We need an automatic assembly machine for customers who make soft-close toilet seats. They still fit the small parts onto the damper by hand, which is slow, and some dampers go out with no spring. Plan on 10 machines a year. Each should make 400 dampers an hour from parts that the operator tips in loose, with finished ones ending up in the customer's 630 x 450 x 340 mm bin.

The workpieces are fixed. The body is 16 mm across and 50 long, with a 20 mm collar at the top and a 6 x 7 mm stub above it. A link, 14 across and 20 long with a 17 mm collar, is pressed onto the stub and can need up to 300 N to go home. A 5 x 10 mm spring drops into the link's 5.9 mm hole, 11 deep, and a split claw, 6 across and 20 long with a 9 mm collar, goes 5 mm in on top of it. The link has a groove and the claw a slit, and both must face a set way. A finished damper weighs under 50 g. One with no spring or no claw must never reach the bin.

On site there's a 230 V single-phase socket, good for 1,300 W, and dry air at 0.6 MPa. It's an indoor shop, 10 to 40 °C. Machine and feeders together must stand in 2.4 x 1.7 m with the doors shut, stay under 2.1 m high and weigh no more than 800 kg. Nobody may be able to reach moving parts while it runs, and opening any guard door has to stop it.

## Design

**What the dampers ask for**

400 an hour is one every 9 s. Four kinds of loose part must be sorted, stood upright and separated, and two of them turned to an angle. The only large force is the press, so I size that load path first. Cylinders are sized at 0.5 MPa, leaving 0.1 MPa for losses.

**A straight line with fixed nests**

| Option | Result |
|---|---|
| One nest, all tools in turn | Two pick-and-place cycles of about 3.7 s and a 0.9 s press stroke take 8.3 s before spring, loading and unloading. Too slow. |
| Five-place dial, nests 125 mm apart | Pitch radius is 106 mm, so a 402 N press puts 43 N·m on the dial bearing unless an anvil is added. |
| Straight line, lift and carry | Needs a third axis to clear the 14 mm nest walls. |
| **Straight line, nests open at the front** | Two axes: 30 mm out, 125 mm along. Chosen. |

The five places are load, press, spring, claw and drop. Four grippers on one beam move every damper on together. The 30 mm shift leaves 10 mm between the body and the nest's front face. Ball plungers hold the bodies in their nests.

The bowls are 468, 456, 670 and 276 mm across. The first two side by side already exceed the 850 mm table, so each bowl gets its own stand. Outlets and tracks stay 1 mm apart, so they shake separately.

**Getting each part upright and turned**

Body, link and claw all have collars. They leave the bowls lying down, drop between two rails and hang by the collar. Either end may come first, so the bowl needs no tooling to sort ends.

A sliding cup takes one link or claw from its track. A stepper turns the cup until a fibre sensor sees the groove or slit. The link spindle sits on its motor shaft. The claw spindle runs in two 6001 bearings, driven 1:1 by belt.

The link is picked and placed at the same height, so one 50 mm lift serves both. The claw is placed 55 mm lower than it is picked, so a stop ends its 75 mm lift after 20 mm over the cup.

**Springs by gravity**

The spring bowl's outlet is 1,563 mm up, and springs fall through an 8 mm tube. The shuttle's top is at 9.7 mm and the roof above it at 10.3 mm, so the joint between two 10 mm springs lies in the gap. A 5 mm pin, as wide as the spring, pushes it into the link. A fibre sees the spring arrive and then sees it gone.

**The press path**

A 32 mm bore gives 402 N, or 482 N at full supply pressure. The weakest section of the column is its 12 mm foot at the first row of screws: 482 N x 83.5 mm / ((60 - 18) x 12²/6 mm³) = 40 MPa, doubled at the holes' edges to about 80 MPa. Pulsating, that is 40 ± 40 MPa; 6061-T6 endures about ±97 MPa. The column's own bending moves its top back about 0.3 mm and tilts the head by 0.1 degree. The head therefore has a flat 20 mm face, 1.5 mm wider than the link's collar on each side, and the stub alone guides the link.

**Forces on the axes**

Moving masses are estimates; seal and rail friction come on top.

| Axis | Needs | Has (cylinders pushing out; up to a quarter less pulling back or raising) |
|---|---|---|
| Transfer shift, 30 mm | 4 kg x 2 m/s² + 4 plungers x 10 N = 48 N | 100 N, 86 N pulling back |
| Transfer, 125 mm | 2 kg x 2.3 m/s² = 5 N | 100 N |
| Handler travels, 75 and 125 mm | 2 kg x 3 m/s² = 6 N | 100 N |
| Handler lifts | 1 kg x (9.8 + 3) m/s² = 13 N | 201 N link, 157 N claw |
| Press | 300 N | 402 N |
| Spring head, 20 mm | 1.5 kg, 15 N | 100 N |
| Transfer grippers | plunger, 4 to 10 N | 34 N and a vee |
| Spindles | 1.5 x 10⁻⁵ kg·m² x 630 rad/s² = 0.01 N·m | 0.45 N·m |

The transfer and handler travels run on ball rails and end on shock absorbers.

**Keeping stations in line**

Table and station feet are reamed separately, so two round dowel holes would need a pitch match within about 0.01 mm. Each foot has one hole and one slot instead. On the claw post, ±0.011 mm of play over a 45.6 mm pitch becomes ±0.06 mm at the gripper, 237 mm away. The link's hole is drawn with 0.3 mm of lead-in per side; the buyer has to confirm it, and the play of the post's key and stop pin has to be added to the sum.

**Materials and processes for ten a year**

Ten machines pay for jigs and programs, but not for dies or moulds.

| Pieces | Material | Process and what it asks |
|---|---|---|
| Frame, guard, door bars | 6063-T6 | Standard profile, sawn, drilled and tapped in a jig |
| Table, 850 x 850 x 15 | S235 | Ground plate, laser-cut; holes reamed and tapped |
| Panels, cabinet doors, screen box | DC01, 1.5 mm | Laser and brake; bend radius of one thickness |
| Uprights, beams, tracks | 6061-T6 | Milled, anodised |
| Nests, fingers, spring blocks | O1 tool steel | Milled, hardened, ground; inside corners rounded, except in the handler fingers' grooves |
| Nest bar, press plate, spindles | C45 | Milled or turned |
| Handler posts | Hardened shaft steel | Sawn, chamfered, drilled |
| Bowls | 304 | Laser, rolled, welded; ramp from flat bar, outlet milled |
| Drive bases | S235 | Flame-cut, 50 mm thick |
| Drive leaves | Spring steel | Laser, hardened; edges rounded |
| Stands | S235 | 40 mm square tube, welded |
| Panes | Acrylic, 5 mm | Laser |

The 800 kg limit leaves room for heavy drive bases, about 31 kg under the body bowl, so the bowl shakes more than its stand. The spring stand is narrow and would tip at 9 degrees alone, so it is tied to the guard.

**Air, wiring and stopping**

Cylinders, grippers, rails, steppers, magnets and controls are bought. Twenty pneumatic axes fill two ten-valve manifolds. Lines from the grippers and handlers are tied in holders, stand in free loops and pass down through membrane entries in the table.

Six door switches, four stop buttons and a site gate switch open one safety relay. It dumps the air and cuts the steppers and feeders. Valves go to exhaust centre. Each upright cylinder would then drop, so it has a pilot check valve at its rod end, which shuts in the air that carries it. The spring head, the heaviest, needs 15 N / 151 mm² = 0.1 MPa of the 0.5 MPa there. An axis that is just rising runs on to its top, in 75 mm / 200 mm/s = 0.4 s at most.

**Building and servicing it**

Base and cabinet come first, then the table with its guard posts. Nests and transfer follow as the datum, then the other stations, the guard with its front doors, the screen, and the side and cabinet doors. The bowl stands are pushed up last. Drive covers come off in halves, and slotted shims set the magnet gap with the screws only slackened.

**Check against the brief**

| Target | Verdict |
|---|---|
| 400 an hour | To be tested. Planned moves total 6.0 s of the 9 s. |
| 300 N press | Met, 402 N |
| Dampers under 50 g | Met: the grippers' friction, 2 x 34 N x 0.2 = 14 N, holds 0.5 N |
| Groove and slit facing a set way | To be tested |
| No incomplete damper in the bin | **Missed in part**: a spring missing from the shuttle or a missing claw stops the cycle, but the spring is only seen to leave the shuttle, not to lie in the link, and the last sensor sees that a claw is there, not how deep it sits. Sensors for both must be added. At a stop the grippers vent, and a damper held over the funnel could fall into the bin unchecked. The transfer grippers therefore have a closing spring beside their air, 5 N per jaw: 2 x 5 N x 0.2 = 2 N holds the damper's 0.05 kg x 9.8 = 0.5 N. Their grip against the plunger has to be tested. After a stop the controller opens them only with the transfer back at the nests, off the funnel. |
| Customer's bin | Met: the chute ends above the bin, 57 mm past its near inner wall, and the nearer side wall is 77 mm beyond the chute's side, so it needn't stand exactly in its place. |
| 230 V, 1,300 W | Not shown: 1,035 VA of feeders + about 200 W of 24 V load / 0.9 = about 1,260 W, too close on an estimated load. The draw has to be measured; if it is over, the bowls must run in turn |
| Air at 0.6 MPa | Forces met; consumption not worked out, which must be done against what the site's line can give |
| 10 to 40 °C | Door panes met: the tallest grows 982 mm x 70 x 10⁻⁶ x 30 = 2.1 mm, shared by two soft 2 mm edges. Screwed panes met: the rear one grows 742 mm x 70 x 10⁻⁶ x 30 = 1.6 mm between its outer screws, and the roof 1.7 mm. Plain clearance holes would leave only 0.5 to 1 mm of play, so the rear pane has 7 mm holes, with 2 mm of play, and the roof 11 mm holes, with 3 mm, all under wide washers. The closed cabinet's heat at 40 °C has yet to be worked out against its units' ratings |
| 2.4 x 1.7 m | Met by machine and feeders, 2.13 x 1.49 m; missed with the site fence |
| Under 2.1 m high | Met, 1.85 m |
| 800 kg | About 650 kg estimated; to be weighed |
| Doors stop the machine | **Missed in part**: all six guard doors cut power and air, and check valves keep the upright axes from dropping, but in the 0.4 s that a rising one may run on, a hand at 1,600 mm/s gets 640 mm in. The doors need locks that hold until everything stands still |
| No reach to moving parts | **Missed without a site fence** |

Three bays under the mid rails stay open for the tracks. They need a fence 850 mm away, which encloses about 2.55 x 1.70 m, more than the 2.4 m allowed. Bowls and bin stand inside it, so filling and emptying them stops the machine. Each bay must instead get a fixed panel, cut close round all that passes through it, so that the fence can go. What can still be reached through the gaps and up the chute has to be worked out.

Other trade-offs:
- The claw is pushed in by finger friction alone, about 2 x 45 N x 0.2 = 18 N. It must also press the spring in by 4 mm. Test this first; if the claw slips, the fingers must bear on its collar's top.
- The touchscreen hangs inside the guard, so it serves for setting up. Start and reset are on a box outside the fence.
- The spring shuttle has 0.2 mm per side and may need setting by hand.
- Both valve manifolds are full, with no spare station.
- Table and stand tops have square cut edges, which the shop deburrs before painting.

**Not yet in the model below**

- Bay panels, door locks, and the sensors for the spring in the link and the claw's depth: no machine is released without them.

design.py (build123d, millimetres) builds the pieces and their assembly, and ends with product, the parts list, where each made piece names the folder of its shop programs. Part 1 of 5:

FILE: design.py
"""Toilet damper spring and claw assembly machine: four bowl feeders, a four-gripper transfer and five stations in a guarded frame."""
import functools
from contextlib import contextmanager
from math import acos, atan2, cos, degrees, hypot, pi, radians, sin, sqrt, tan

from build123d import *


# ---- Frame and guard
HALF = 425  # half the side of the table
CELL = 40  # T-slot profile, slot 8
SLOT_W, SLOT_LIP, SLOT_ROOM, SLOT_DEEP, CORE = 8.2, 4.3, 20, 12.3, 6.8
INNER, SLOT_LINE = HALF - CELL, HALF - CELL / 2
BASE_Z, TABLE, TABLE_T, ROOF = 100, 760, 15, 1840
UNDER = TABLE - TABLE_T
BASE_SPAN = 2 * (HALF - 2 * CELL)  # between the front posts
OPENING = UNDER - BASE_Z - 4 * CELL  # height between the base rails
CABINET_Z = (UNDER + BASE_Z) / 2
FOOT_PLATE, FOOT_PLATE_T, FOOT_AT = 130, 10, (360, 368)
MID_Z, CROSSBAR_Y = 1195, 125
PANEL_T, PANEL_DEEP, PANEL_GAP, PANEL_SCREWS = 1.5, 34, 1, 250
PANE_T, PANE_ROOM, PANE_BITE = 5, 2, 4  # room for the acrylic to grow at each edge, and its depth in the glazing strip
DOOR_W, DOOR_T, DOOR_GAP, GROOVE, GROOVE_W = 30, 15, 3, PANE_ROOM + PANE_BITE, 7  # door profile 15 x 30
DOOR_WIDE = INNER - 1.5 * DOOR_GAP
SIDE_DOOR_H = ROOF - CELL - MID_Z - CELL / 2 - 2 * DOOR_GAP
FRONT_DOOR_H = ROOF - CELL - TABLE - 2 * DOOR_GAP
PIVOT = (INNER - DOOR_GAP - DOOR_W / 2, HALF - DOOR_T / 2)  # front doors
HINGE_AT, HINGE_HOLES, HANDLE_HOLES, CATCH_AT = 182, 12, 55, 110
CABINET_GAP, CABINET_HINGE_AT, LATCH_AT = 4, 150, 58
CABINET_DOOR = (BASE_SPAN / 2 - CABINET_GAP - 2, OPENING - 2 * CABINET_GAP)
CLIP_AT, POST_CLIP_AT = (330, 0, -330), (-225, 225)
SCREEN_BOX, SCREEN_AT = (320, 205, 80), (-31, -162, 1692)
SCREEN_WINDOW, SCREEN_X, SCREEN_SUNK, BUTTON_X, BUTTON_PITCH = (205, 140), -42, 45, 116, 43
SHOULDER_X, ARM_LINKS, ARM_T = -205, (150, 250), 15
BIN, BIN_AT = (632, 446, 342), (755, -100)
CHUTE_W, CHUTE_H, CHUTE_L, CHUTE_SLOPE, CHUTE_TOP, CHUTE_CORNER = 80, 42, 350, 27, (190, 664), 15
FUNNEL, FUNNEL_TOP, FUNNEL_BOTTOM = 50, 880, 715

# ---- Workpieces; body, link and claw have a collar at the top, by which they hang upright between rails
BODY_D, BODY_H, STUB_D, STUB_H = 16, 50, 6, 7
LINK_D, LINK_H, CLAW_D, CLAW_H, SPRING_D, SPRING_H = 14, 20, 6, 20, 5, 10
COLLARS, COLLAR_T = {"body": 20, "link": 17, "claw": 9}, 2

# ---- The product line runs along x at y = 0
PITCH = 125
LOAD_X, PRESS_X, SPRING_X, CLAW_X, DROP_X = (-273 + k * PITCH for k in range(5))
SEAT, NEST_DEEP = 900, 14
LINK_PROUD, OVERTRAVEL = 4, 0.8  # the link stands proud until it is pressed; jaws meet their part before their stroke ends
LINK_Z, CLAW_Z = SEAT + BODY_H + LINK_PROUD, 1020  # track floors
SHIFT, BODY_STROKE, LINK_STROKE, CLAW_STROKE = 30, 20, 30, 50
LINK_TRAVEL, LINK_LIFT, CLAW_TRAVEL, CLAW_LIFT = 75, 50, 125, 75
PRESS_STROKE, HEAD_STROKE, SHUTTLE_STROKE, PIN_STROKE, PROBE_STROKE = 75, 20, 10, 30, 20
LINK_TRACK_X, CLAW_TRACK_Y = LOAD_X + LINK_STROKE, CLAW_TRAVEL + CLAW_STROKE
TRANSFER_AT, TRANSFER_Z, SHIFT_RAILS = (-68, -155), 836, 62
NEST_BAR_X, NEST_BAR_Z = (-190, 167), 865
POST_D, POST_L, POST_X, POST_BEHIND = 35, 480, -88, 95
LINK_RAIL_Z, CLAW_RAIL_Z, CLAW_PICK = LINK_Z + 200, 1190, 20
PRESS_Y, PRESS_TOP, PRESS_SPARE = 45, 1099, 1
SPRING_COLUMN_Y, HEAD_Z = 121, 995
CLAW_RAIL_X, CLAW_PLATE_Z, BELT_CENTRES, PULLEY_TEETH, BELT_PITCH = 48, 955, 91.5, 24, 3
ROD_AT, ROD_D, ROD_L, PROBE_Z = (299, -7), 20, 320, 1016
TUBE_HOLE = 45
TUBE_HOLES = {"front": (-80, -173), "right": (273, 77), "middle": (-95, 205), "left": (-310, 235), "rear": (55, 310)}
SPARE_HOLES = [(344, 105), (370, 102), (343, 56), (368, 53), (214, 146), (221, 96), (398, 133), (398, 293)]

# ---- Feeders
FEEDER_H, FEEDER_LEAN, FEEDER_SHIM, TRACK_UNDER, TRACK_GAP = 115, 10, 2.5, 23, 1
BODY_FEEDER_X, LINK_FEEDER_Y, CLAW_FEEDER_X = -430, 470, 335
STEP = 0.5  # a part steps down by this from ramp to outlet, on to the rails, on to the track's floor and into its seat
RAILS = {kind: high - COLLAR_T + STEP for kind, high in (("body", BODY_H), ("link", LINK_H), ("claw", CLAW_H))}  # over the track's floor
BOWL_T, BOWL_FLOOR_T, RIM, HUB_T, HUB_OUT, HUB_SCREWS = 2, 3, 34, 10, 19, 10
RAMP_T, RAMP_SLOPE, RAMP_BANK = 3, 3, 6  # a helix inside the lining, banked toward it
# bowl: radius, height, depth, hand (1 feeds anticlockwise), width of the ramp
BOWLS = {"body": (234, 60, 57, 1, 20), "link": (228, 60, 57, -1, 20), "claw": (335, 60, 57, -1, 12), "spring": (138, 114, 50, 1, 12)}
# outlet: length, width and depth of its groove, gap under the wiper; it runs on from the ramp, inside the rim
OUTLETS = {"body": (160, 22, 10, 21.5), "link": (160, 19, 10, 18.5), "claw": (210, 11, 6, 10.5), "spring": (230, 5.6, 6, 7)}
LANES = {kind: BOWLS[kind][0] - RIM - OUTLETS[kind][1] / 2 for kind in BOWLS}  # from the bowl's axis to the middle of that groove
# axis, and floor of the groove; three bowls stand higher by the length that their part hangs down
BOWL_AT = {"body": (-795, BODY_STROKE + LANES["body"], SEAT + RAILS["body"] + 2 * STEP), "link": (LINK_TRACK_X - LANES["link"], 785, LINK_Z + RAILS["link"] + 2 * STEP),
           "claw": (762, CLAW_TRACK_Y + LANES["claw"], CLAW_Z + RAILS["claw"] + 2 * STEP), "spring": (116, 672, 1563)}
BOWL_TURN = {"body": 0, "link": 90, "claw": 0, "spring": -90}
# drive: foot, base, leaf clamp, leaf length, width, thickness, radius to the leaves, disc, screw, magnet length and height, room under the disc
LARGE = dict(foot=25, base=50, clamp=26, leaf=150, wide=35, thick=6, ring=104, disc=12, screw=8, core=92, magnet=90, room=255)
SMALL = dict(foot=15, base=50, clamp=16, leaf=87, wide=20, thick=3, ring=55, disc=10, screw=5, core=50, magnet=50, room=176)
TALL = dict(LARGE, room=287)
LEAF_LEAN, AIR_GAP, MAGNET_SHIM = 30, 0.8, 2
DRIVES = {"body": (TALL, 320), "link": (LARGE, 270), "claw": (LARGE, 320), "spring": (SMALL, 160)}
TUBE, TUBE_WALL, STAND_TOP_T, STAND_PAD_T, STAND_Z = 40, 3, 8, 8, 112
STANDS = {"body": (-746, 209, 530, 530), "link": (-400, 770, 530, 530), "claw": (742, 500, 530, 530), "spring": (94, 708, 350, 480)}

# ---- Standard sizes
PITCHES = {3: 0.5, 4: 0.7, 5: 0.8, 6: 1, 8: 1.25, 10: 1.5, 12: 1.75, 16: 2}
CLEAR = {3: 3.4, 4: 4.5, 5: 5.5, 6: 6.6, 8: 9, 10: 11, 12: 13.5}
CAP_HEAD = {3: 5.5, 4: 7, 5: 8.5, 6: 10, 8: 13, 10: 16, 12: 18}
COUNTERBORE = {3: 6.5, 4: 8, 5: 10, 6: 11, 8: 15, 10: 18, 12: 20}
BUTTON_HEAD = {4: 7.6, 5: 9.5, 6: 10.5, 8: 14}
SCREW_NORMS = {"Screw": "ISO4762", "Button screw": "ISO7380", "Sunk screw": "ISO10642", "Set screw": "ISO4026"}
NEMA17 = 31
DOWELS = {3: 8, 4: 12, 5: 12, 6: 24}  # length by diameter; m6 pins in H7 holes
DOWEL_LEAD, DOWEL_ROOM, DOWEL_SLOT = 0.3, 2, 1  # lead-in, room beyond the pin's end
FLOAT_L, CARTRIDGE = 22, (12, 14, 3)  # body of a floating joint; seat, depth and collar of a tube cartridge
# round cylinder by bore: barrel, nose thread, pitch, length, rod, rod thread, pitch, length, dead length
CYLINDERS = {16: (20, 16, 1.5, 18, 6, 6, 1, 16, 56), 20: (27, 22, 1.5, 20, 8, 8, 1.25, 20, 68), 32: (38, 24, 2, 27, 12, 10, 1.25, 22, 80)}
# profile rail by size: rail height, screw, height of the block, width, length, hole square, its thread
GUIDES = {15: (12.5, 4, 24, 34, 57, 26, 4), 20: (15.5, 5, 28, 42, 69, 32, 5)}
RAIL_PITCH = 60
HELD = ", and a pilot check valve with hand release at the rod end"  # keeps an upright cylinder from dropping
# slide table by bore: width, height, table thickness, screw, its length, body holes, table holes
SLIDES = {6: (32, 20, 5, 3, 16, (-10, -32), (-14, -28, 10)), 8: (50, 23, 6, 4, 20, (-12, -48), (-18, -42, 15)), 16: (70, 40, 10, 6, 30, (-12, -62), (-15, -45, 16))}
# gripper by bore: thickness, width, guide width, length, open gap, jaw thickness, width, length, travel, screw, its holes
GRIPPERS = {16: (24, 31, 44, 52, 21, 5, 8, 15, 3, 3, (5, 11.5)), 20: (28, 42, 54, 62, 26, 8, 10, 20, 5, 4, (6, 15))}
GRIPPER_HOLES, GRIPPER_DOWELS, PINION_R = (-22, -42), (-32, 11), 2

AL, AL_PROFILE = "aluminium 6061-T6", "aluminium 6063-T6"
STEEL, SHEET, STAINLESS, TOOL_STEEL = "mild steel S235", "steel DC01", "stainless steel 304", "tool steel O1"
GREEN, WHITE, LILAC, SKY, ORANGE = "#62c462", "#f4f2f4", "#8c8cf0", "#9cf4f4", "#f08018"
TEAL, DARK, LIME, NAVY, SILVER = "#4a6668", "#38383c", "#10b410", "#44448c", "aluminium"

# ======== Features

PIECES = {}
WAYS = {s + a: Vector(*(int(s + "1") * (a == b) for b in "XYZ")) for s in "+-" for a in "XYZ"}
LOW, HIGH = (Align.CENTER, Align.CENTER, Align.MIN), (Align.CENTER, Align.CENTER, Align.MAX)


class Notes:
    """What a piece carries besides its shape: holes, threads, screws, flanges, ports, slits and fittings."""
    now, drilling = None, True

    def __init__(self):
        self.holes, self.threads, self.screws, self.flanges, self.ports, self.profile, self.slits, self.fittings = [], [], [], [], [], [], [], []


def piece(name=None, **entry):
    """Enters a function's piece in the list of pieces."""
    def enter(function):
        @functools.cache
        @functools.wraps(function)
        def make():
            outer, Notes.now = Notes.now, Notes()
            shape, make.notes, Notes.now = function(), Notes.now, outer
            return shape
        make.name = name or function.__name__[5:].replace("_", " ").capitalize()
        make.entry = entry if "bought" in entry else {"folder": function.__name__[5:], **entry}
        PIECES[make.name] = make
        return make
    return enter


def made(material, finish, **words):
    """A piece that the shop makes; a bare colour is a dyed anodising on aluminium and a paint on steel."""
    if finish.startswith("#"):
        finish += " anodised aluminium" if material.startswith("aluminium") else " paint"
    return piece(material=material, finish=finish, **words)


def bought(article, finish, grams, **words):
    return piece(bought=article, finish=finish, grams=grams, **words)


def at(x=0, y=0, z=0, up="+Z", along=None):
    """A place: the piece's z points up, its x along."""
    return Plane((x, y, z), WAYS[along or ("+Y" if up[1] == "X" else "+X")], WAYS[up]).location


def grid(us, vs):
    return [(u, v) for u in us for v in vs]


def both(size):
    return (-size, size)


def circle(radius, count=3, start=0):
    return [(radius * cos(a), radius * sin(a)) for a in (radians(start + 360 * k / count) for k in range(count))]


def packed(n, spacing):
    """The place of a bundle's nth line, counted from its middle."""
    return circle(spacing * sqrt(n + 0.5), 1, 137.5 * n)[0]


def mouths(side, level, spots):
    """Planes on the face that looks to side; a spot gives the two other coordinates."""
    if isinstance(side, Plane):
        return [Plane(side.from_local_coords((u, v, level)), side.x_dir, side.z_dir) for u, v in spots]
    k = "XYZ".index(side[1])
    return [Plane(at(*spot[:k], level, *spot[k:], up=side)) for spot in spots]


def block(x0, x1, y0, y1, z0, z1, mode=Mode.ADD):
    with Locations(((x0 + x1) / 2, (y0 + y1) / 2, (z0 + z1) / 2)):
        Box(abs(x1 - x0), abs(y1 - y0), abs(z1 - z0), mode=mode)


def pocket(*sizes):
    block(*sizes, mode=Mode.SUBTRACT)


def boss(side, level, spots, d, height):
    with Locations(*(p.location for p in mouths(side, level, spots))):
        Cylinder(d / 2, height, align=LOW)


def recess(side, level, spots, d, depth):
    with Locations(*(p.location for p in mouths(side, level, spots))):
        Cylinder(d / 2, depth, align=HIGH, mode=Mode.SUBTRACT)


def outline(points, plane=Plane.XY, radius=0):
    """A sketch through points; radius rounds its inside corners."""
    with BuildSketch(plane) as sketch:
        Polygon(*points, align=None)
        if radius:
            ring = list(zip(points[-1:] + points, points, points[1:] + points[:1]))
            sense = sum(b[0] * c[1] - c[0] * b[1] for _, b, c in ring)
            inside = [b for a, b, c in ring if sense * ((b[0] - a[0]) * (c[1] - b[1]) - (b[1] - a[1]) * (c[0] - b[0])) < 0]
            fillet([v for v in sketch.vertices() if any(abs(v.X - x) + abs(v.Y - y) < 0.001 for x, y in inside)], radius)
    return sketch.sketch


def turned(points):
    """Revolves points (radius, z) about z."""
    revolve(outline(points, Plane.XZ), Axis.Z)
    Notes.now.profile = points


def drilled(side, level, spots, d, depth, kind="through", **more):
    """Holes; kind is through, blind, flat (a counterbore), reamed, bored or mouth (of a hole from the other side); lead is a chamfer."""
    Notes.now.holes += [dict(at=p.origin, out=p.z_dir, d=d, depth=depth, kind=kind, **more) for p in mouths(side, level, spots)]
    if Notes.drilling and depth:
        recess(side, level, spots, d, depth)
    if Notes.drilling and "lead" in more:
        with Locations(*(p.location for p in mouths(side, level, spots))):
            Cone(d / 2, d / 2 + more["lead"], more["lead"], align=HIGH, mode=Mode.SUBTRACT)


def dowel_holes(side, level, spots, d):
    drilled(side, level, spots, d, DOWELS[d] / 2 + DOWEL_ROOM, "reamed", lead=DOWEL_LEAD)


def hole_and_slot(side, level, spots, d):
    """For a pair of dowels: a hole locates on the first, and an H8 slot that points at it clocks on the second"""
    (first, second), depth = mouths(side, level, spots), DOWELS[d] / 2 + DOWEL_ROOM
    mouth = Plane(second.origin, second.origin - first.origin, second.z_dir)
    dowel_holes(side, level, spots[:1], d)
    Notes.now.holes.append(dict(at=mouth.origin, out=mouth.z_dir, d=d, depth=depth, kind="slot", lead=DOWEL_LEAD, run=mouth.x_dir * DOWEL_SLOT))
    if Notes.drilling:
        for wide, deep, taper in ((d, depth, 0), (d + 2 * DOWEL_LEAD, DOWEL_LEAD, 45)):
            with BuildSketch(mouth) as slot:
                SlotCenterToCenter(DOWEL_SLOT, wide)
            extrude(slot.sketch, -deep, taper=taper, mode=Mode.SUBTRACT)


def pressed_dowels(side, level, spots, d):
    """Dowels, pressed in by half their length"""
    Notes.now.fittings += [(dowel(d), p.offset(-DOWELS[d] / 2), "press") for p in mouths(side, level, spots)]


def dowelled(side, level, spots, d):
    dowel_holes(side, level, spots, d)
    pressed_dowels(side, level, spots, d)


def thread(side, level, spots, d, depth, pitch=None, male=False):
    Notes.now.threads += [{"male": male, "d": d, "pitch": pitch or PITCHES[d], "from": p.origin, "to": p.origin - p.z_dir * depth} for p in mouths(side, level, spots)]


def tapped(side, level, spots, d, depth, through=False, pitch=None):
    """Tapped holes; the drill of a blind one goes two pitches deeper."""
    pitch = pitch or PITCHES[d]
    core = round(d - pitch + 0.001, 1)
    drilled(side, level, spots, d, depth, "tap through" if through else "tap", pitch=pitch, core=core)
    thread(side, level, spots, d, depth, pitch)
    if Notes.drilling and not through:
        recess(side, level, spots, core, depth + 2 * pitch)


def seat(side, level, spots, d, length, kind="Screw", nut=None, sunk=0):
    """Screws that bear on this level; nut is (depth to the profile's face, the way its slot runs)."""
    Notes.now.screws += [(kind, d, length, p, nut, sunk) for p in mouths(side, level, spots)]


def screwed(side, level, spots, d, thick, length, sunk=0, kind="Screw", slot=None, behind=0):
    """Clearance holes with their screws; sunk is the counterbore's depth, slot the way of the T-slot that lies behind."""
    drilled(side, level, spots, CLEAR[d], thick, **({"countersink": round(2.24 * d, 1)} if kind == "Sunk screw" else {}))
    if sunk:
        drilled(side, level, spots, COUNTERBORE[d], sunk, "flat")
    if kind == "Sunk screw" and Notes.drilling:
        with Locations(*(p.location for p in mouths(side, level, spots))):
            CounterSinkHole(CLEAR[d] / 2, round(2.24 * d, 1) / 2, thick, 90)
    inward = sunk if isinstance(side, Plane) or side[0] == "+" else -sunk
    seat(side, level - inward, spots, d, length, kind, slot and (thick + behind - sunk, WAYS[slot]), sunk)


def nutted(side, level, spots, d, thick):
    drilled(side, level, spots, d + 2, thick)
    Notes.now.fittings += [(rivet_nut(d), p, "crimp") for p in mouths(side, level, spots)]


def earthed(side, level, spot):
    """An earth stud, welded on before the coat and masked from it"""
    Notes.now.fittings += [(make_earth_stud, p, "weld") for p in mouths(side, level, [spot])]


def port(side, level, spots, d=9, height=12):
    """Push-in fittings, glands or plugs of a bought unit, where its tubes and leads start."""
    boss(side, level, spots, d, height)
    Notes.now.ports += [p.offset(height) for p in mouths(side, level, spots)]


def tray(wide, high, thick, deep, sides):
    """A sheet on z = 0 with flanges folded up on the sides named; the inside radius is one thickness."""
    bend = 2 * thick
    x0, x1, y0, y1 = (int(s[0] + "1") * (size / 2 - bend * (s in sides)) for s, size in (("-X", wide), ("+X", wide), ("-Y", high), ("+Y", high)))
    block(x0, x1, y0, y1, 0, thick)
    for side, start, length in (("+X", (x1, y1), y1 - y0), ("-X", (x0, y0), y1 - y0), ("+Y", (x0, y1), x1 - x0), ("-Y", (x1, y0), x1 - x0)):
        if side in sides:
            plane = Plane((*start, 0), WAYS[side], WAYS[side].cross(WAYS["+Z"]))
            with BuildSketch(plane) as section:
                with Locations((0, bend)):
                    Circle(bend)
                    Circle(thick, mode=Mode.SUBTRACT)
                Rectangle(bend, bend, align=Align.MIN, mode=Mode.INTERSECT)
                with Locations((thick, bend)):
                    Rectangle(thick, deep - bend, align=Align.MIN)
            extrude(section.sketch, length, dir=plane.z_dir)
            Notes.now.flanges.append(dict(side=side, start=Vector(*start), run=plane.z_dir * length, deep=deep, thick=thick))


def across(points, wide, radius=0):
    """Extrudes an outline (x, z) to a width about y = 0."""
    extrude(outline(points, Plane.XZ, radius), wide / 2, both=True)


def upright(points, z0, z1, radius=0, mode=Mode.ADD):
    """Extrudes an outline (x, y) from z0 to z1."""
    extrude(outline(points, Plane.XY.offset(z0), radius), z1 - z0, dir=(0, 0, 1), mode=mode)


# ======== Standard parts

@functools.cache
def screw(kind, d, length):
    @piece(f"{kind} M{d}x{length}", bought=f"{SCREW_NORMS[kind]} M{d}x{length}")
    def make_screw():
        r, tip = d / 2, [(d / 2, 0.4 - length), (d / 2 - 0.4, -length), (0, -length)]
        top = {"Screw": d, "Button screw": 0.55 * d}.get(kind, 0)
        with BuildPart() as part:
            if kind == "Screw":
                turned([(0, top), (CAP_HEAD[d] / 2, top), (CAP_HEAD[d] / 2, 0), (r, 0), *tip])
            elif kind == "Button screw":
                turned([(0, top), (0.45 * d, top), (BUTTON_HEAD[d] / 2, 0.15 * d), (BUTTON_HEAD[d] / 2, 0), (r, 0), *tip])
            elif kind == "Sunk screw":
                turned([(0, 0), (1.11 * d, 0), (r, -0.61 * d), *tip])
            else:
                turned([(0, 0), (r, 0), *tip])
            upright(circle(0.42 * d if kind == "Screw" else 0.3 * d, 6), top - 0.4 * d, top, mode=Mode.SUBTRACT)
        return part.part
    return make_screw


@functools.cache
def nut(d, pitch=None):
    flats, thick = {6: (10, 3), 8: (13, 4), 10: (16, 5), 16: (24, 8), 22: (32, 10), 24: (36, 12)}[d]
    size = f"M{d}" if pitch in (None, PITCHES.get(d)) else f"M{d}x{pitch:g}"

    @piece(f"Nut {size}", **({"bought": f"cylinder nose nut {size}", "finish": "zinc steel", "grams": 38} if d == 22 else {"bought": f"ISO4035 {size}"}))
    def make_nut():
        with BuildPart() as part:
            upright(circle(flats / sqrt(3), 6, 30), 0, thick)
            tapped("+Z", thick, [(0, 0)], d, thick, True, pitch)
        return part.part
    return make_nut


@functools.cache
def dowel(d):
    @piece(f"Dowel {d}x{DOWELS[d]}", bought=f"ISO2338 {d}x{DOWELS[d]}")
    def make_dowel():
        with BuildPart() as part:
            Cylinder(d / 2, DOWELS[d], align=LOW)
            chamfer(part.edges().filter_by(GeomType.CIRCLE), d / 10)
        return part.part
    return make_dowel


@functools.cache
def slot_nut(d):
    @piece(f"Slot nut M{d}", bought=f"hammer nut M{d} for slot 8", finish="zinc steel", grams=4)
    def make_slot_nut():
        with BuildPart() as part:
            block(-3.9, 3.9, -8, 8, -SLOT_LIP - 3.8, -SLOT_LIP)
            boss("+Z", -SLOT_LIP, [(0, 0)], 7.8, 2)
            tapped("+Z", 2 - SLOT_LIP, [(0, 0)], d, 5.8, True)
        return part.part
    return make_slot_nut


@functools.cache
def rivet_nut(d):
    long = {4: 10, 5: 11.5}[d]

    @piece(f"Rivet nut M{d}", bought=f"knurled rivet nut M{d} x {long:g}, flush head", finish="zinc steel", grams=d / 3)
    def make_rivet_nut():
        with BuildPart() as part:
            Cylinder(d / 2 + 1.02, long, align=HIGH)
            recess("+Z", 0, [(0, 0)], d + 0.6, 3.5)
            tapped("+Z", -3.5, [(0, 0)], d, long - 3.5, True)
        return part.part
    return make_rivet_nut


@bought("earthing weld stud M6 on a 14 mm base, with ring terminal and two nuts", "steel", 12, material=STEEL)
def make_earth_stud():
    with BuildPart() as part:
        boss("+Z", 0, [(0, 0)], 14, 4)
        upright(circle(10 / sqrt(3), 6), 4, 13)
        port("+Z", 13, [(0, 0)], 6, 4)
    return part.part


@bought("earthing lug for slot 8, with teeth that cut the anodising", "zinc steel", 8)
def make_earth_lug():
    with BuildPart() as part:
        block(-8, 20, -7, 7, 0, 2)
        screwed("+Z", 2, [(0, 0)], 6, 2, 12, kind="Button screw", slot="+X")
        port("+Z", 2, [(15, 0)], 6, 8)
    return part.part


@functools.cache
def air_cylinder(bore, stroke, upright=False):
    """Barrel and rod of a round cylinder, drawn in; the shoulder is z = 0 and the rod points up."""
    barrel, nose, nose_pitch, nose_l, rod, end, end_pitch, end_l, dead = CYLINDERS[bore]
    kind = "Upright cylinder" if upright else "Cylinder"
    article, rear, tip = f"round air cylinder, {bore} bore x {stroke}, with speed controls and two reed switches{HELD * upright}", -dead - stroke, nose_l + 4 + end_l

    @piece(f"{kind} {bore}x{stroke}", bought=article, finish="stainless steel", grams=round(bore * (dead + stroke) / 17))
    def make_barrel():
        r, cap = barrel / 2, barrel / 2 + 1
        with BuildPart() as part:
            turned([(rod / 2 + 0.03, nose_l), (nose / 2, nose_l), (nose / 2, 0), (cap, 0), (cap, -18), (r, -18), (r, rear + 18), (cap, rear + 18), (cap, rear), (0, rear),
                    (0, -30 - stroke), (bore / 2, -30 - stroke), (bore / 2, -20), (rod / 2 + 0.03, -20)])
            port("+X", r - 1, [(0, -9), (0, rear + 9)], height=14)
            for z in (-32, rear + 22):
                block(-3, 3, r - 1, r + 5, z, z + 12)
            port("+X", 3, [(r + 3, rear + 28)], 3.5, 2)
            thread("+Z", nose_l, [(0, 0)], nose, nose_l, nose_pitch, male=True)
        return part.part

    @piece(f"{kind} rod {bore}x{stroke}", bought=article, finish="chrome", grams=round(rod * rod * (tip + stroke + 30) / 130))
    def make_rod():
        with BuildPart() as part:
            boss("+Z", -30 - stroke, [(0, 0)], bore - 0.06, 10)
            boss("+Z", -20 - stroke, [(0, 0)], rod, tip - end_l + 20 + stroke)
            boss("+Z", tip - end_l, [(0, 0)], end, end_l)
            thread("+Z", tip, [(0, 0)], end, end_l, end_pitch, male=True)
        return part.part
    return make_barrel, make_rod


@functools.cache
def floating_joint(d):
    """Between a rod, whose lock nut it meets at z = 0, and a lug; its ball is not drawn"""
    @piece(f"Floating joint M{d}", bought=f"floating joint M{d} for a cylinder rod, 0.5 mm and 5 degrees", finish="zinc steel", grams=5 * d)
    def make_floating_joint():
        with BuildPart() as part:
            upright(circle(d, 6, 30), 0, 7)
            boss("+Z", 7, [(0, 0)], 2 * d + 4, FLOAT_L - 11)
            upright(circle(d, 6, 30), FLOAT_L - 4, FLOAT_L)
            boss("+Z", FLOAT_L, [(0, 0)], d, 2 * d)
            tapped("-Z", 0, [(0, 0)], d, d + 4)
            thread("+Z", FLOAT_L + 2 * d, [(0, 0)], d, 2 * d, male=True)
        return part.part
    return make_floating_joint


def twin_bores(wide, z, bore, stroke):
    spots = grid(both(wide * 0.27), [z])
    recess("+X", 0, spots, bore / 2 + 0.06, 12)
    recess("+X", -12, spots, bore, stroke + 6)


def twin_rods(wide, z, bore, stroke):
    spots = grid(both(wide * 0.27), [z])
    boss("-X", 0.5, spots, bore / 2, stroke + 12.5)
    boss("-X", -12 - stroke, spots, bore - 0.06, 6)


@functools.cache
def slide_table(size, stroke, long, kind=None):
    """Body and table of an air slide on z = 0, drawn in; the table runs out along x from the body's end at x = 0."""
    wide, high, thick, d, length, holes, (x0, x1, y) = SLIDES[size]
    # Size 16 serves only the two lifts
    article, top = f"air slide table cylinder, {kind or f'twin {size}'} bore x {stroke}, with speed controls and two reed switches{HELD * (size == 16)}", high - thick

    @piece(f"Slide body {size}x{stroke}", bought=article, finish=SILVER, grams=round(wide * top * long / 420))
    def make_body():
        with BuildPart() as part:
            block(-long, 0, -wide / 2, wide / 2, 0, top)
            twin_bores(wide, top / 2, size, stroke)
            pocket(-long, 0, wide / 2 - 2, wide / 2, top / 2 - 2, top / 2 + 2)
            screwed("+Z", top, grid(holes, [0]), d, top, length, d + 1)
            port("-Y", -wide / 2, grid((6 - long, 16 - long), [top / 2]), 8, 10)
            port("-Y", -wide / 2, [(25 - long, top / 2)], 4, 3)
        return part.part

    @piece(f"Slide table {size}x{stroke}", bought=article, finish="#b4b0c0 paint", grams=round(wide * thick * long / 220))
    def make_table():
        with BuildPart() as part:
            block(-long, 0.5, -wide / 2, wide / 2, top + 0.03, high)
            block(0.5, thick + 1, -wide / 2, wide / 2, 1, high)
            twin_rods(wide, top / 2, size, stroke)
            drilled("+Z", high, grid(holes, [0]), COUNTERBORE[d], thick)
            tapped("+Z", high, grid((x0, x1), both(y)), min(d, 5), thick - 0.03, True)
        return part.part
    return make_body, make_table


@functools.cache
def guided_cylinder(kind, bore, stroke, wide, high, long, d, length, dowels=()):
    """Body and plate of a guided cylinder lying on z = 0, drawn in; the plate runs out along x."""
    article = f"{kind} air cylinder, {bore} bore x {stroke}, with speed controls and two reed switches{HELD}"  # both stand upright

    @piece(f"Guided body {bore}x{stroke}", bought=article, finish=SILVER, grams=round(wide * high * long / 420))
    def make_body():
        with BuildPart() as part:
            block(-long, 0, -wide / 2, wide / 2, 0, high)
            twin_bores(wide, high / 2, bore, stroke)
            screwed("+Z", high, grid((-12, -36), [0]), d, high, length, d + 1)
            for spot in dowels:
                recess("-Z", 0, [spot], 3, 5)
            pressed_dowels("-Z", 0, dowels, 3)
            port("-X", -long, grid(both(wide * 0.27), [high / 2]), 8, 10)
            port("-X", -long, [(0, high / 2)], 4, 3)
        return part.part

    @piece(f"Guided plate {bore}x{stroke}", bought=article, finish="zinc steel", grams=round(wide * high / 16))
    def make_plate():
        with BuildPart() as part:
            block(0.5, 9, 1 - wide / 2, wide / 2 - 1, 1, high - 1)
            twin_rods(wide, high / 2, bore, stroke)
            tapped("+X", 9, grid(both(wide / 4), [high / 2]), d, 7)
        return part.part
    return make_body, make_plate


@functools.cache
def gripper(bore):
    """Body, jaw and pinion of a parallel gripper lying on z = 0, drawn open; the jaws point along x and close along y."""
    thick, wide, guide, long, gap, jaw_t, jaw_w, jaw_l, travel, d, holes = GRIPPERS[bore]
    spring = " and a closing spring beside the air, 5 N per jaw" if bore == 16 else ""  # holds a damper when the air is off
    article, mid, out = f"rack and pinion gripper cylinder {bore} bore, parallel jaws, with reed switches{spring}", thick / 2, gap / 2 + jaw_t

    @piece(f"Gripper {bore}", bought=article, finish="#dcd8e0 paint", grams=round(thick * wide * long / 380))
    def make_body():
        with BuildPart() as part:
            block(-long, -12, -wide / 2, wide / 2, 0, thick)
            block(-12, 0, -guide / 2, guide / 2, 2, thick - 2)
            pocket(-9, -3, -out, out, mid - jaw_w / 2 - 2, mid + jaw_w / 2 + 2)
            for s in both(1):
                pocket(-3, 0, s * (gap / 2 - travel), s * out, mid - jaw_w / 2, mid + jaw_w / 2)
                pocket(-long, -12, s * 8, s * 11, thick - 3, thick)
            recess("+X", -9, [(0, mid)], 2.04, 4)
            screwed("+Z", thick, grid(GRIPPER_HOLES, [0]), 4, thick, {16: 25, 20: 30}[bore], 5)
            recess("-Z", 0, grid(GRIPPER_DOWELS[:1], both(GRIPPER_DOWELS[1])), 3, 5)
            for u, size in ((-10, 8), (10, 8), (0, 4)):
                port(*(("-X", -long, [(u, mid)]) if bore == 16 else ("+Y", wide / 2, [(u - 44, mid)])), size, size)
        return part.part

    @piece(f"Gripper jaw {bore}", bought=article, finish="stainless steel", grams=bore // 2)
    def make_jaw():
        with BuildPart() as part:
            block(-8.97, -3.03, gap / 2, out, -jaw_w / 2 - 1.97, jaw_w / 2 + 1.97)
            block(-8.97, -3.03, -2, gap / 2, PINION_R + 0.02, jaw_w / 2 + 1.97)
            block(-3.03, jaw_l, gap / 2, out, 0.03 - jaw_w / 2, jaw_w / 2 - 0.03)
            tapped("+Y", out, grid(holes, [0]), d, jaw_t, True)
        return part.part

    @piece(f"Gripper pinion {bore}", bought=article, finish="stainless steel", grams=0.7)
    def make_pinion():
        with BuildPart() as part:
            boss("+X", -8.97, [(0, 0)], 2 * PINION_R, 5.94)
            boss("-X", -8.97, [(0, 0)], 2, 4)
        return part.part
    return make_body, make_jaw, make_pinion


def rail_section(size, play=0):
    w, h = size / 2 + play, GUIDES[size][0] + play
    half = [(w, 0), (w, h - 6.5), (w - 1.5, h - 5), (w - 1.5, h - 3.5 - 2 * play), (w, h - 2 - 2 * play), (w, h)]
    return outline(half + [(-y, z) for y, z in half[::-1]], Plane.YZ)


def rail_holes(long):
    count = int((long - 20) // RAIL_PITCH) + 1
    return [(k - (count - 1) / 2) * RAIL_PITCH for k in range(count)]


@functools.cache
def rail(size, long):
    high, d = GUIDES[size][:2]

    @piece(f"Rail {size}x{long}", bought=f"profile rail, size {size}, {long} long", finish="steel", grams=round(size * high * long / 150))
    def make_rail():
        with BuildPart() as part:
            extrude(rail_section(size), long / 2, both=True)
            screwed("+Z", high, grid(rail_holes(long), [0]), d, high, {15: 16, 20: 20}[size], d + 0.5)
        return part.part
    return make_rail


@functools.cache
def rail_block(size):
    _, _, high, wide, long, square, d = GUIDES[size]

    @piece(f"Rail block {size}", bought=f"recirculating ball block for rail size {size}, with end wipers", finish="#4c7048 paint", grams=size * 11)
    def make_block():
        with BuildPart() as part:
            block(8 - long / 2, long / 2 - 8, -wide / 2, wide / 2, 4.5, high)
            block(-long / 2, long / 2, 0.5 - wide / 2, wide / 2 - 0.5, 5, high - 1)
            extrude(rail_section(size, 0.02), long / 2, both=True, mode=Mode.SUBTRACT)
            tapped("+Z", high, grid(both(square / 2), both(square / 2)), d, d + 3)
        return part.part
    return make_block


@functools.cache
def absorber(d):
    """Drawn pushed in to its stop collar"""
    @piece(f"Shock absorber M{d}", bought=f"shock absorber M{d}x1, {d // 2 + 2} stroke, with stop collar", finish="blackened steel", grams=2 * d)
    def make_absorber():
        with BuildPart() as part:
            boss("-Z", 0, [(0, 0)], d - 2, 4)
            boss("-Z", -4, [(0, 0)], d, 38)
            pocket(-d, d, -0.6, 0.6, -42, -40)
            thread("+Z", -4, [(0, 0)], d, 38, 1, male=True)
        return part.part
    return make_absorber


@bought("stepper motor NEMA 17, 42 x 60, 0.6 N m, 2 A", "black plastic", 380)
def make_stepper():
    with BuildPart() as part:
        block(-21, 21, -21, 21, -60, 0)
        chamfer(part.edges().filter_by(Axis.Z), 4)
        boss("+Z", 0, [(0, 0)], 22, 2)
        recess("+Z", 2, [(0, 0)], 5.04, 58)
        recess("+Z", -10, [(0, 0)], 24, 40)
        tapped("+Z", 0, grid(both(NEMA17 / 2), both(NEMA17 / 2)), 3, 5)
        port("+X", 21, [(0, -52)], 9, 4)
    return part.part


@bought("stepper motor NEMA 17, 42 x 60, 0.6 N m, 2 A", "steel", 120)
def make_stepper_rotor():
    with BuildPart() as part:
        boss("+Z", -55, [(0, 0)], 5, 79)
        boss("+Z", -49.97, [(0, 0)], 23.6, 39.94)
        pocket(2, 3, -3, 3, 8, 24)
    return part.part


def ring(inner, outer, high):
    with BuildPart() as part:
        Cylinder(outer / 2, high, align=LOW)
        Hole(inner / 2)
    return part.part


@piece(bought="BEARING 6001")
def make_bearing_inner():
    return ring(12, 17.1, 8)


@piece(bought="BEARING 6001")
def make_bearing_outer():
    return ring(17.2, 28, 8)


def fibre_head():
    with BuildPart() as part:
        boss("-Z", 0, [(0, 0)], 4, 5)
        upright(circle(4, 6), 0, 2.5)
        port("+Z", 2.5, [(0, 0)], 3, 6)
        thread("+Z", 0, [(0, 0)], 4, 5, male=True)
    return part.part


@bought("diffuse fibre-optic sensor head M4", "brass", 1.2)
def make_fibre_head():
    return fibre_head()


@bought("coaxial fibre-optic sensor head M4 with focusing lens, 0.5 mm spot at 5 to 20 mm", "brass", 1.5)
def make_spot_fibre_head():
    return fibre_head()


@bought("press-in cartridge for tube 8, with release collet", "brass", 4)
def make_tube_cartridge():
    d, deep, collar = CARTRIDGE
    with BuildPart() as part:
        turned([(4, -deep), (d / 2 - 0.5, -deep), (d / 2 + 0.02, 0.5 - deep), (d / 2 + 0.02, 0), (5, 0), (5, collar), (4, collar)])
    Notes.now.ports += mouths("+Z", collar, [(0, 0)])
    return part.part


@bought("slotted shim 20 x 20 for M5, stainless, 0.5 to 1.5 thick to suit", "stainless steel", 2.5)
def make_slotted_shim():
    with BuildPart() as part:
        Box(20, 20, PANEL_GAP, align=LOW)
        u_pocket(CLEAR[5], 0, PANEL_GAP, -90)
    return part.part


@bought("ball plunger M4 x 9, 4 to 10 N, with locking patch", "blackened steel", 1)
def make_ball_plunger():
    with BuildPart() as part:
        turned([(0, 0), (0.6, 0.15), (1.2, 0.9), (2, 0.9), (2, 9.9), (0, 9.9)])
        pocket(-2, 2, -0.3, 0.3, 9, 10)
        thread("+Z", 9.9, [(0, 0)], 4, 9, male=True)
    return part.part


def levelling_foot(pad, stem):
    with BuildPart() as part:
        turned([(0, 0), (pad / 2, 0), (pad / 2, 8), (pad / 2 - 12, 18), (12, 22), (12, 24), (0, 24)])
        upright(circle(13, 6), 24, 34)
        boss("+Z", 34, [(0, 0)], 16, stem - 34)
        thread("+Z", stem, [(0, 0)], 16, stem - 34, male=True)
    return part.part


@bought("levelling foot M16, pad 65", "black plastic", 260)
def make_machine_foot():
    return levelling_foot(65, 125)


@bought("levelling foot M16, pad 90", "#c8c8e4 plastic", 380)
def make_stand_foot():
    return levelling_foot(90, 150)


# ======== Base frame, cabinet and guard

def profile_section(cells):
    """T-slot profile 40 wide and one or two cells long in x, with its core holes."""
    centres = [(k - (cells - 1) / 2) * CELL for k in range(cells)]
    half = [(SLOT_W / 2, 0), (SLOT_W / 2, SLOT_LIP), (SLOT_ROOM / 2, SLOT_LIP), (SLOT_ROOM / 2, SLOT_DEEP - 4), (SLOT_ROOM / 2 - 4, SLOT_DEEP)]
    slot = [(x, y - CELL / 2) for x, y in half + [(-x, y) for x, y in half[::-1]]]
    with BuildSketch() as section:
        RectangleRounded(cells * CELL, CELL, 3)
        with Locations(*[Pos(x, 0) * Rot(0, 0, a) for x in centres for a in (0, 180)], Pos(centres[-1], 0) * Rot(0, 0, 90), Pos(centres[0], 0) * Rot(0, 0, -90)):
            Polygon(*slot, align=None, mode=Mode.SUBTRACT)
        with Locations(*[(x, 0) for x in centres]):
            Circle(CORE / 2, mode=Mode.SUBTRACT)
        if cells == 2:
            RectangleRounded(15, 32, 1, mode=Mode.SUBTRACT)
    return section.sketch


def profile(cells, long, rail_ends):
    """A length of profile about z = 0, its cores tapped; a rail's ends carry the screws whose heads slide in the post's slot."""
    cores = grid(both(CELL / 2) if cells == 2 else [0], [0])
    extrude(profile_section(cells), long / 2, both=True)
    for side, end in (("+Z", 1), ("-Z", -1)):
        tapped(side, end * long / 2, cores, 8, 19 if rail_ends else 14)
        if rail_ends:
            seat(side, end * (long / 2 + SLOT_LIP), cores, 8, 20, "Button screw")


@made(AL_PROFILE, TEAL)
def make_base_post():
    long = UNDER - BASE_Z
    levels = [s * (long / 2 - z) for s in both(1) for z in (CELL / 2, 1.5 * CELL)]
    with BuildPart() as part:
        profile(2, long, False)
        drilled("+X", CELL, grid([0], levels), 7, 2 * CELL)
        drilled("+Y", CELL / 2, grid([CELL / 2], levels), 7, CELL)
    return part.part


@made(AL_PROFILE, TEAL)
def make_base_front_rail():
    with BuildPart() as part:
        profile(2, BASE_SPAN, True)
    return part.part


@made(AL_PROFILE, TEAL)
def make_base_side_rail():
    with BuildPart() as part:
        profile(2, 2 * INNER, True)
    return part.part


@made(AL_PROFILE, DARK)
def make_guard_post():
    middle = (ROOF + TABLE) / 2
    levels = grid([0], (ROOF - CELL / 2 - middle, MID_Z - middle))
    with BuildPart() as part:
        profile(1, ROOF - TABLE, False)
        drilled("+X", CELL / 2, levels, 7, CELL)
        drilled("+Y", CELL / 2, levels, 7, CELL)
    return part.part


@made(AL_PROFILE, DARK)
def make_guard_rail():
    with BuildPart() as part:
        profile(1, 2 * INNER, True)
    return part.part


@made(AL_PROFILE, DARK)
def make_roof_side_rail():
    with BuildPart() as part:
        profile(1, 2 * INNER, True)
        drilled("+X", CELL / 2, [(0, CROSSBAR_Y)], 7, CELL)
    return part.part


@made(AL_PROFILE, DARK)
def make_roof_front_rail():
    with BuildPart() as part:
        profile(1, 2 * INNER, True)
        drilled("-X", -CELL / 2, grid([PIVOT[1] - SLOT_LINE], both(PIVOT[0])), 4, 6, "reamed")
    return part.part


def foot_plate(hand):
    with BuildPart() as part:
        block(0, -hand * FOOT_PLATE, -FOOT_PLATE, 0, 0, FOOT_PLATE_T)
        screwed("-Z", 0, grid((-hand * CELL / 2, -hand * 1.5 * CELL), [-CELL / 2]), 8, FOOT_PLATE_T, 20)
        tapped("-Z", 0, [(hand * (FOOT_AT[0] - HALF), FOOT_AT[1] - HALF)], 16, FOOT_PLATE_T, True)
    return part.part


@made(STEEL, "#58a868")
def make_foot_plate():
    return foot_plate(1)


@made(STEEL, "#58a868")
def make_mirrored_foot_plate():
    return foot_plate(-1)


PANEL_HOLES = grid(both(PANEL_SCREWS), [CELL / 2 - 1])
LEFT_PANEL = at(1 - HALF, 0, CABINET_Z, "+X", "+Y")
# On the left panel, in front of the body bowl's stand
SWITCH_AT, AIR_UNIT_AT, SILENCER_AT, LEFT_STOP_AT, LEFT_GLANDS = (-200, 200), (-200, 20), (-130, -190), (-310, 200), grid((-330, -270), [-170])
GLAND_AT, GLAND_HOLE, REAR_STOP_AT = grid([-300], (-190, -140, -90)) + [(300, -140)], 25, (300, 200)  # on the rear panel


def panel(wide):
    """A cabinet panel, face down; its top and bottom flanges are screwed to the rails over shims."""
    high = OPENING - 2 * PANEL_GAP
    tray(wide - 2 * PANEL_GAP, high, PANEL_T, PANEL_DEEP, ("+X", "-X", "+Y", "-Y"))
    for side, s in (("-Y", 1), ("+Y", -1)):
        screwed(side, s * (high / 2 - PANEL_T), PANEL_HOLES, 5, PANEL_T, 12, kind="Button screw", slot="+X", behind=PANEL_GAP)
    earthed("+Z", PANEL_T, (wide / 2 - 45, -60))


@made(SHEET, "#6c6470")
def make_left_panel():
    with BuildPart() as part:
        panel(2 * INNER)
        drilled("-Z", 0, [LEFT_STOP_AT], 22.5, PANEL_T)
        drilled("-Z", 0, LEFT_GLANDS, GLAND_HOLE, PANEL_T)
        drilled("-Z", 0, [SILENCER_AT], 34, PANEL_T)
        screwed("+Z", PANEL_T, [(AIR_UNIT_AT[0] + s, AIR_UNIT_AT[1]) for s in both(25)], 5, PANEL_T, 10, kind="Button screw")
        screwed("+Z", PANEL_T, [(SWITCH_AT[0] + s, SWITCH_AT[1]) for s in both(16)], 4, PANEL_T, 8, kind="Button screw")
        drilled("-Z", 0, [SWITCH_AT], 16, PANEL_T)
    return part.part


@made(SHEET, "#6c6470")
def make_chute_panel():
    with BuildPart() as part:
        panel(2 * INNER)
        pocket(-54, 54, 535 - CABINET_Z, 615 - CABINET_Z, 0, PANEL_T)
    return part.part


BOARD, BOARD_T, DIN_Z, DUCT_Z, BOARD_SCREWS = (520, OPENING + 2 * CELL), 2.5, (-90, 100), (5, 195), 230
MANIFOLD_AT, CONTROLLER_Y, CONTROLLER_PITCH = ((-140, -130), (140, -130)), 150, 80
CONTROLLER_X = [CONTROLLER_PITCH * (k - 3) for k in range(7)]


@made(SHEET, "#6c6470")
def make_rear_panel():
    with BuildPart() as part:
        panel(BASE_SPAN)
        drilled("-Z", 0, GLAND_AT, GLAND_HOLE, PANEL_T)
        drilled("-Z", 0, [REAR_STOP_AT], 22.5, PANEL_T)
    return part.part


@made("galvanised steel DX51D", "zinc steel")
def make_cabinet_floor():
    thick, edge, notch = 3, HALF - 2, HALF - FOOT_PLATE - 1
    with BuildPart() as part:
        block(-edge, edge, -notch, notch, -thick, 0)
        block(-notch, notch, -edge, edge, -thick, 0)
        screwed("-Z", -thick, grid(both(SLOT_LINE), both(200)), 5, thick, 12, kind="Button screw", slot="+Y")
        screwed("-Z", -thick, grid([0], both(SLOT_LINE)), 5, thick, 12, kind="Button screw", slot="+X")
        nutted("+Z", 0, [(x + s, y) for x, y in MANIFOLD_AT for s in both(108)], 5, thick)
        nutted("+Z", 0, grid(CONTROLLER_X, (CONTROLLER_Y - 68, CONTROLLER_Y + 68)), 4, thick)
    return part.part


@made(SHEET, "#747474")
def make_cabinet_door():
    wide, high = CABINET_DOOR
    with BuildPart() as part:
        tray(wide, high, PANEL_T, 15, ("+X", "+Y", "-Y"))
        pocket(wide / 2 - LATCH_AT - 13, wide / 2 - LATCH_AT + 13, -54, 54, 0, PANEL_T)
        screwed("-Z", 0, grid([14 - wide / 2], [z + s for z in both(CABINET_HINGE_AT) for s in both(18)]), 4, PANEL_T, 6, kind="Button screw")
        earthed("+Z", PANEL_T, (45 - wide / 2, 0))
    return part.part


LATCH, LATCH_THROW, ROD_BITE = "lockable flush lever latch for a rod, 30 x 116, held over centre", 16, 8  # rod and guide


@bought(LATCH, "zinc steel", 15)
def make_latch_slider():
    with BuildPart() as part:
        block(-4.95, 4.95, 30, 54, CELL / 2 - 4.95, CELL / 2 + 4.95)
        tapped("+Y", 54, [(0, CELL / 2)], 6, 12)
    return part.part


@bought("latch rod 6 mm with an M6 end", "zinc steel", 45)
def make_latch_rod():
    long = OPENING / 2 + ROD_BITE - 44
    with BuildPart() as part:
        turned([(0, 0), (3, 0), (3, long - 2), (2, long), (0, long)])
        thread("-Z", 0, [(0, 0)], 6, 10, male=True)
    return part.part


@bought("weld-on guide for a 6 mm latch rod", "steel", 25, material=STEEL)
def make_rod_guide():
    with BuildPart() as part:
        block(-14, 14, -6, 6, 0, 2)
        block(-7, 7, -3, 3, 2, CELL / 2 - PANEL_T + 6)
        recess("+Y", 3, [(0, CELL / 2 - PANEL_T)], 6.4, 6)
    return part.part


@bought(LATCH, "#e8e8e8 plastic", 125)
def make_flush_latch():
    with BuildPart() as part:
        block(-16, 16, -58, 58, -3, 0)
        chamfer(part.edges().filter_by(Axis.Z), 5)
        block(-13, 13, -54, 54, 0, 28)
        pocket(-5, 5, 30 - LATCH_THROW, 54, CELL / 2 - 5, CELL / 2 + 5)
        for s in both(1):
            block(s * 13, s * 13.6, -8, 8, PANEL_T, 5)
        pocket(-11, 11, 22, 24, -3, -1)
    return part.part


CONCEALED_PIN = (CABINET_GAP + 6, 7)  # from the post and from the door's face

@bought("concealed cabinet hinge, 50 long", "zinc steel", 22)
def make_cabinet_hinge():
    x, z = CONCEALED_PIN
    with BuildPart() as part:
        block(0, 3, -25, 25, 14, 28)
        for s in both(1):
            block(0, x, s * 7, s * 12, 14, 17)
            block(x - 3, x + 3, s * 7, s * 12, z - 3, 17)
        boss("+Y", -7, [(x, z)], 3, 14)
        screwed("+X", 3, grid(both(19), [CELL / 2]), 4, 3, 12, kind="Button screw", slot="+Y")
    return part.part


@bought("concealed cabinet hinge, 50 long", "zinc steel", 30)
def make_cabinet_hinge_leaf():
    x, z = CONCEALED_PIN
    with BuildPart() as part:
        block(x + 5, x + 13, -25, 25, PANEL_T, 7)
        block(x, x + 5, -6.95, 6.95, PANEL_T, 7)
        boss("+Y", -6.95, [(x, z)], 7, 13.9)
        recess("+Y", 7, [(x, z)], 3.06, 14)
        tapped("-Z", PANEL_T, grid([CABINET_GAP + 14], both(18)), 4, 5.5, True)
    return part.part


def door_section():
    """Door profile 15 x 30: x runs inward from the door's edge, y from its back to its face."""
    with BuildSketch() as section:
        Rectangle(DOOR_W, DOOR_T, align=Align.MIN)
        with Locations((12, DOOR_T / 2)):
            Rectangle(19, 10, mode=Mode.SUBTRACT)
        with Locations((DOOR_W - GROOVE / 2, DOOR_T / 2)):
            Rectangle(GROOVE, GROOVE_W, mode=Mode.SUBTRACT)
    return section.sketch


KEY_SCREW = (12, 40)  # from the door's two edges
CATCH_X, ACTUATOR_AT, ACTUATOR_HOLES, ACTUATOR_T = INNER - CATCH_AT - DOOR_GAP, 10, both(14), 6  # from the hinged edge and the top edge


def door_bar(long, mitred, holes=None):
    with BuildPart() as part:
        extrude(door_section(), long / 2, both=True)
        for s in both(1) if mitred else ():
            split(bisect_by=Plane((0, 0, s * long / 2), z_dir=(1, 0, s)), keep=Keep.BOTTOM)
        screwed("-Y", 0, grid([KEY_SCREW[0]], both(long / 2 - KEY_SCREW[1] + DOOR_W * (not mitred))), 4, 2.5, 10, kind="Button screw")
        if holes == "hinge":
            nutted("+Y", DOOR_T, grid([DOOR_W / 2], [z + s for z in both(HINGE_AT) for s in both(HINGE_HOLES)]), 4, 2.5)
        if holes == "handle":
            screwed("-Y", 0, grid([DOOR_W / 2], both(HANDLE_HOLES)), 5, DOOR_T, 25, kind="Button screw")
        if holes == "actuator":  # for a door of either hand
            tapped("-Y", 0, grid([ACTUATOR_AT], [z + s for z in both(CATCH_X - DOOR_WIDE / 2) for s in ACTUATOR_HOLES]), 3, 2.5, True)
    return part.part


@made(AL_PROFILE, "#a4a4a4")
def make_front_door_stile():
    return door_bar(FRONT_DOOR_H - 2 * DOOR_W, False)


@made(AL_PROFILE, "#a4a4a4")
def make_front_door_rail():
    return door_bar(DOOR_WIDE - 2 * DOOR_W, False, "actuator")


@made(AL_PROFILE, "#747088")
def make_hinge_stile():
    return door_bar(SIDE_DOOR_H, True, "hinge")


@made(AL_PROFILE, "#747088")
def make_handle_stile():
    return door_bar(SIDE_DOOR_H, True, "handle")


@made(AL_PROFILE, "#747088")
def make_side_door_rail():
    return door_bar(DOOR_WIDE, True, "actuator")


@made(AL_PROFILE, "#701414", folder="hinge_stile")
def make_left_hinge_stile():
    return door_bar(SIDE_DOOR_H, True, "hinge")


@made(AL_PROFILE, "#701414", folder="handle_stile")
def make_left_handle_stile():
    return door_bar(SIDE_DOOR_H, True, "handle")


@made(AL_PROFILE, "#701414", folder="side_door_rail")
def make_left_door_rail():
    return door_bar(DOOR_WIDE, True, "actuator")


def corner_key():
    near, far = 2.5, 21.3  # a slip fit; the screws draw the key against the profile's back
    upright([(near, near), (50, near), (50, far), (far, far), (far, 50), (near, 50)], near - DOOR_T, -near - 0.2)
    tapped("-Z", near - DOOR_T, [KEY_SCREW, KEY_SCREW[::-1]], 4, 9.8, True)


@bought("die-cast corner key for door profile 15 x 30", "zinc", 45)
def make_corner_key():
    with BuildPart() as part:
        corner_key()
    return part.part


@bought("die-cast corner block with pivot bush for door profile 15 x 30", "#9090a4 paint", 65)
def make_corner_block():
    with BuildPart() as part:
        corner_key()
        block(0, DOOR_W, 0, DOOR_W, -DOOR_T, 0)
        pocket(DOOR_W - GROOVE, DOOR_W, DOOR_W - GROOVE, DOOR_W, (-DOOR_T - GROOVE_W) / 2, (GROOVE_W - DOOR_T) / 2)
        recess("-Y", 0, [(DOOR_W / 2, -DOOR_T / 2)], 4.08, 12)
        recess("-X", 0, [(DOOR_W / 2, -DOOR_T / 2)], 4.08, 12)
    return part.part


@piece(bought="ISO2338 4x18")
def make_pivot_pin():
    with BuildPart() as part:
        Cylinder(2, 18, align=LOW)
    return part.part


@bought("thrust washer 4 x 12 x 3, acetal", "white plastic", 1)
def make_pivot_washer():
    return ring(4.1, 12, DOOR_GAP - 0.02)


PANE_INSET = DOOR_W - PANE_BITE


def pane(wide, high):
    with BuildPart() as part:
        Box(wide - 2 * PANE_INSET, high - 2 * PANE_INSET, PANE_T)
    return part.part


@functools.cache
def glazing_strip(long):
    """A soft U along y round a pane's edge at x = 0"""
    @piece(f"Glazing strip {long:g}", bought=f"EPDM glazing U strip for 4 to 6 mm panes in a 7 groove, {long:g} long", finish="black rubber", grams=round(long / 45), material="rubber EPDM")
    def make_glazing_strip():
        with BuildPart() as part:
            block(-PANE_ROOM, PANE_BITE, -long / 2, long / 2, -GROOVE_W / 2 - 0.15, GROOVE_W / 2 + 0.15)
            pocket(0, PANE_BITE, -long / 2, long / 2, -PANE_T / 2, PANE_T / 2)
        return part.part
    return make_glazing_strip


@made("acrylic", "clear")
def make_front_pane():
    return pane(DOOR_WIDE, FRONT_DOOR_H)


@made("acrylic", "clear")
def make_side_pane():
    return pane(DOOR_WIDE, SIDE_DOOR_H)


@made("acrylic", "clear")
def make_roof_pane():
    with BuildPart() as part:
        with BuildSketch():
            RectangleRounded(2 * HALF - 4, 2 * HALF - 4, 15)
        extrude(amount=PANE_T)
        drilled("+Z", PANE_T, grid(both(SLOT_LINE), both(SLOT_LINE)), 11, PANE_T)  # room for the acrylic to grow
    return part.part


@bought("sealing washer M8 x 24, stainless on rubber", "stainless steel", 5)
def make_pane_washer():
    seat("+Z", 2, [(0, 0)], 8, 16, "Button screw")
    return ring(8.4, 24, 2)


@bought("wide washer M5 x 15 x 1.2, stainless", "stainless steel", 1.5)
def make_clip_washer():
    seat("+Z", 1.2, [(0, 0)], 5, 12, "Button screw")
    return ring(5.3, 15, 1.2)


REAR_PANE_Z, REAR_PANE_H = (MID_Z + ROOF - CELL / 2) / 2, ROOF - 1.5 * CELL - MID_Z
SPRING_OUTLET = (BOWL_AT["spring"][0] - LANES["spring"], BOWL_AT["spring"][1] - OUTLETS["spring"][0], BOWL_AT["spring"][2] + SPRING_D / 2)
RING_HOLES = both(20)
REAR_PANE_HOLES = grid(CLIP_AT, both(REAR_PANE_H / 2 - 14)) + grid(both(INNER - 14), POST_CLIP_AT)


@made("acrylic", "clear")
def make_rear_pane():
    with BuildPart() as part:
        Box(2 * INNER - 2, REAR_PANE_H - 2, PANE_T, align=LOW)
        drilled("+Z", PANE_T, REAR_PANE_HOLES, 7, PANE_T)  # room for the acrylic to grow
        x, y = -SPRING_OUTLET[0], SPRING_OUTLET[2] - REAR_PANE_Z
        drilled("+Z", PANE_T, [(x, y)], 16, PANE_T)
        screwed("+Z", PANE_T, [(x, y + s) for s in RING_HOLES], 4, PANE_T, 12, kind="Button screw")
    return part.part


@bought("inductive ring sensor 24 V, 15 bore, static", "black plastic", 60)
def make_ring_sensor():
    """The spring tube passes through it with room to spare; it stops the bowl when the tube is full"""
    with BuildPart() as part:
        Box(34, 54, 16, align=LOW)
        Hole(7.5)
        tapped("-Z", 0, grid([0], RING_HOLES), 4, 9)
        port("-Y", -27, [(0, 9)], 8, 8)
    return part.part


@bought("panel holder block for slot 8", "#d88888 plastic", 12)
def make_pane_clip():
    with BuildPart() as part:
        block(-13, 13, -9, 15, 0, 22)
        screwed("+Z", 22, [(0, 0)], 5, 22, 12, 19, slot="+X")
        tapped("+Y", 15, [(0, 14)], 5, 8)
    return part.part


HINGE_PIN = (-DOOR_GAP / 2, 5)  # from the door's edge and face


@bought("butt hinge 60 x 44 for slot 8", "black plastic", 22)
def make_door_hinge():
    with BuildPart() as part:
        block(-32, -8, -22, 22, 0, 5)
        for s in both(1):
            block(-8, HINGE_PIN[0], s * 8, s * 22, 0, 5)
            boss("+Y", s * 15 - 7, [HINGE_PIN], 9.8, 14)
        boss("+Y", -8, [HINGE_PIN], 4, 16)
        screwed("+Z", 5, grid([-DOOR_GAP - CELL / 2], both(HINGE_HOLES)), 4, 5, 12, 3, kind="Button screw", slot="+Y")
    return part.part


@bought("butt hinge 60 x 44 for slot 8", "black plastic", 18)
def make_door_hinge_leaf():
    with BuildPart() as part:
        block(5, 25, -22, 22, 0, 5)
        block(HINGE_PIN[0], 5, -7.95, 7.95, 0, 5)
        boss("+Y", -7.95, [HINGE_PIN], 9.8, 15.9)
        recess("+Y", 8, [HINGE_PIN], 4.06, 16)
        screwed("+Z", 5, grid([DOOR_W / 2], both(HINGE_HOLES)), 4, 5, 12, 3, kind="Button screw")
    return part.part


@bought("bow handle, 110 centres", "#0c9c0c plastic", 45)
def make_door_handle():
    end = HANDLE_HOLES + 9
    with BuildPart() as part:
        across([(-end, 0), (-end, 28), (12 - end, 40), (end - 12, 40), (end, 28), (end, 0), (end - 18, 0), (end - 18, 28), (18 - end, 28), (18 - end, 0)], 18, 6)
        tapped("-Z", 0, grid(both(HANDLE_HOLES), [0]), 5, 12)
    return part.part


def catch(facing):
    """Its face leaves room for the thickness of what faces it on the door."""
    back = CELL / 2 - DOOR_T
    block(-32, 32, -22, back - 1, 0, 3)
    block(-20, 20, -22, back - facing, 3, 22)
    screwed("+Z", 3, grid(both(26), [0]), 4, 3, 12, kind="Button screw", slot="+X")


@bought("magnetic door catch 40 N for slot 8", "#c08c68 plastic", 35)
def make_door_catch():
    with BuildPart() as part:
        catch(1)
    return part.part


@bought("RFID safety switch 24 V, two channels, with magnetic catch 40 N", "#c08c68 plastic", 45)
def make_door_switch():
    with BuildPart() as part:
        catch(ACTUATOR_T)
        port("-Y", -22, grid(both(10), [12]), 5, 2)
    return part.part


@bought("coded RFID actuator with keeper plate, taught to its safety switch", "#c08c68 plastic", 12)
def make_coded_actuator():
    with BuildPart() as part:
        Box(40, 14, ACTUATOR_T, align=LOW)
        screwed("+Z", ACTUATOR_T, grid(ACTUATOR_HOLES, [0]), 3, ACTUATOR_T, 6, 3.2)
    return part.part
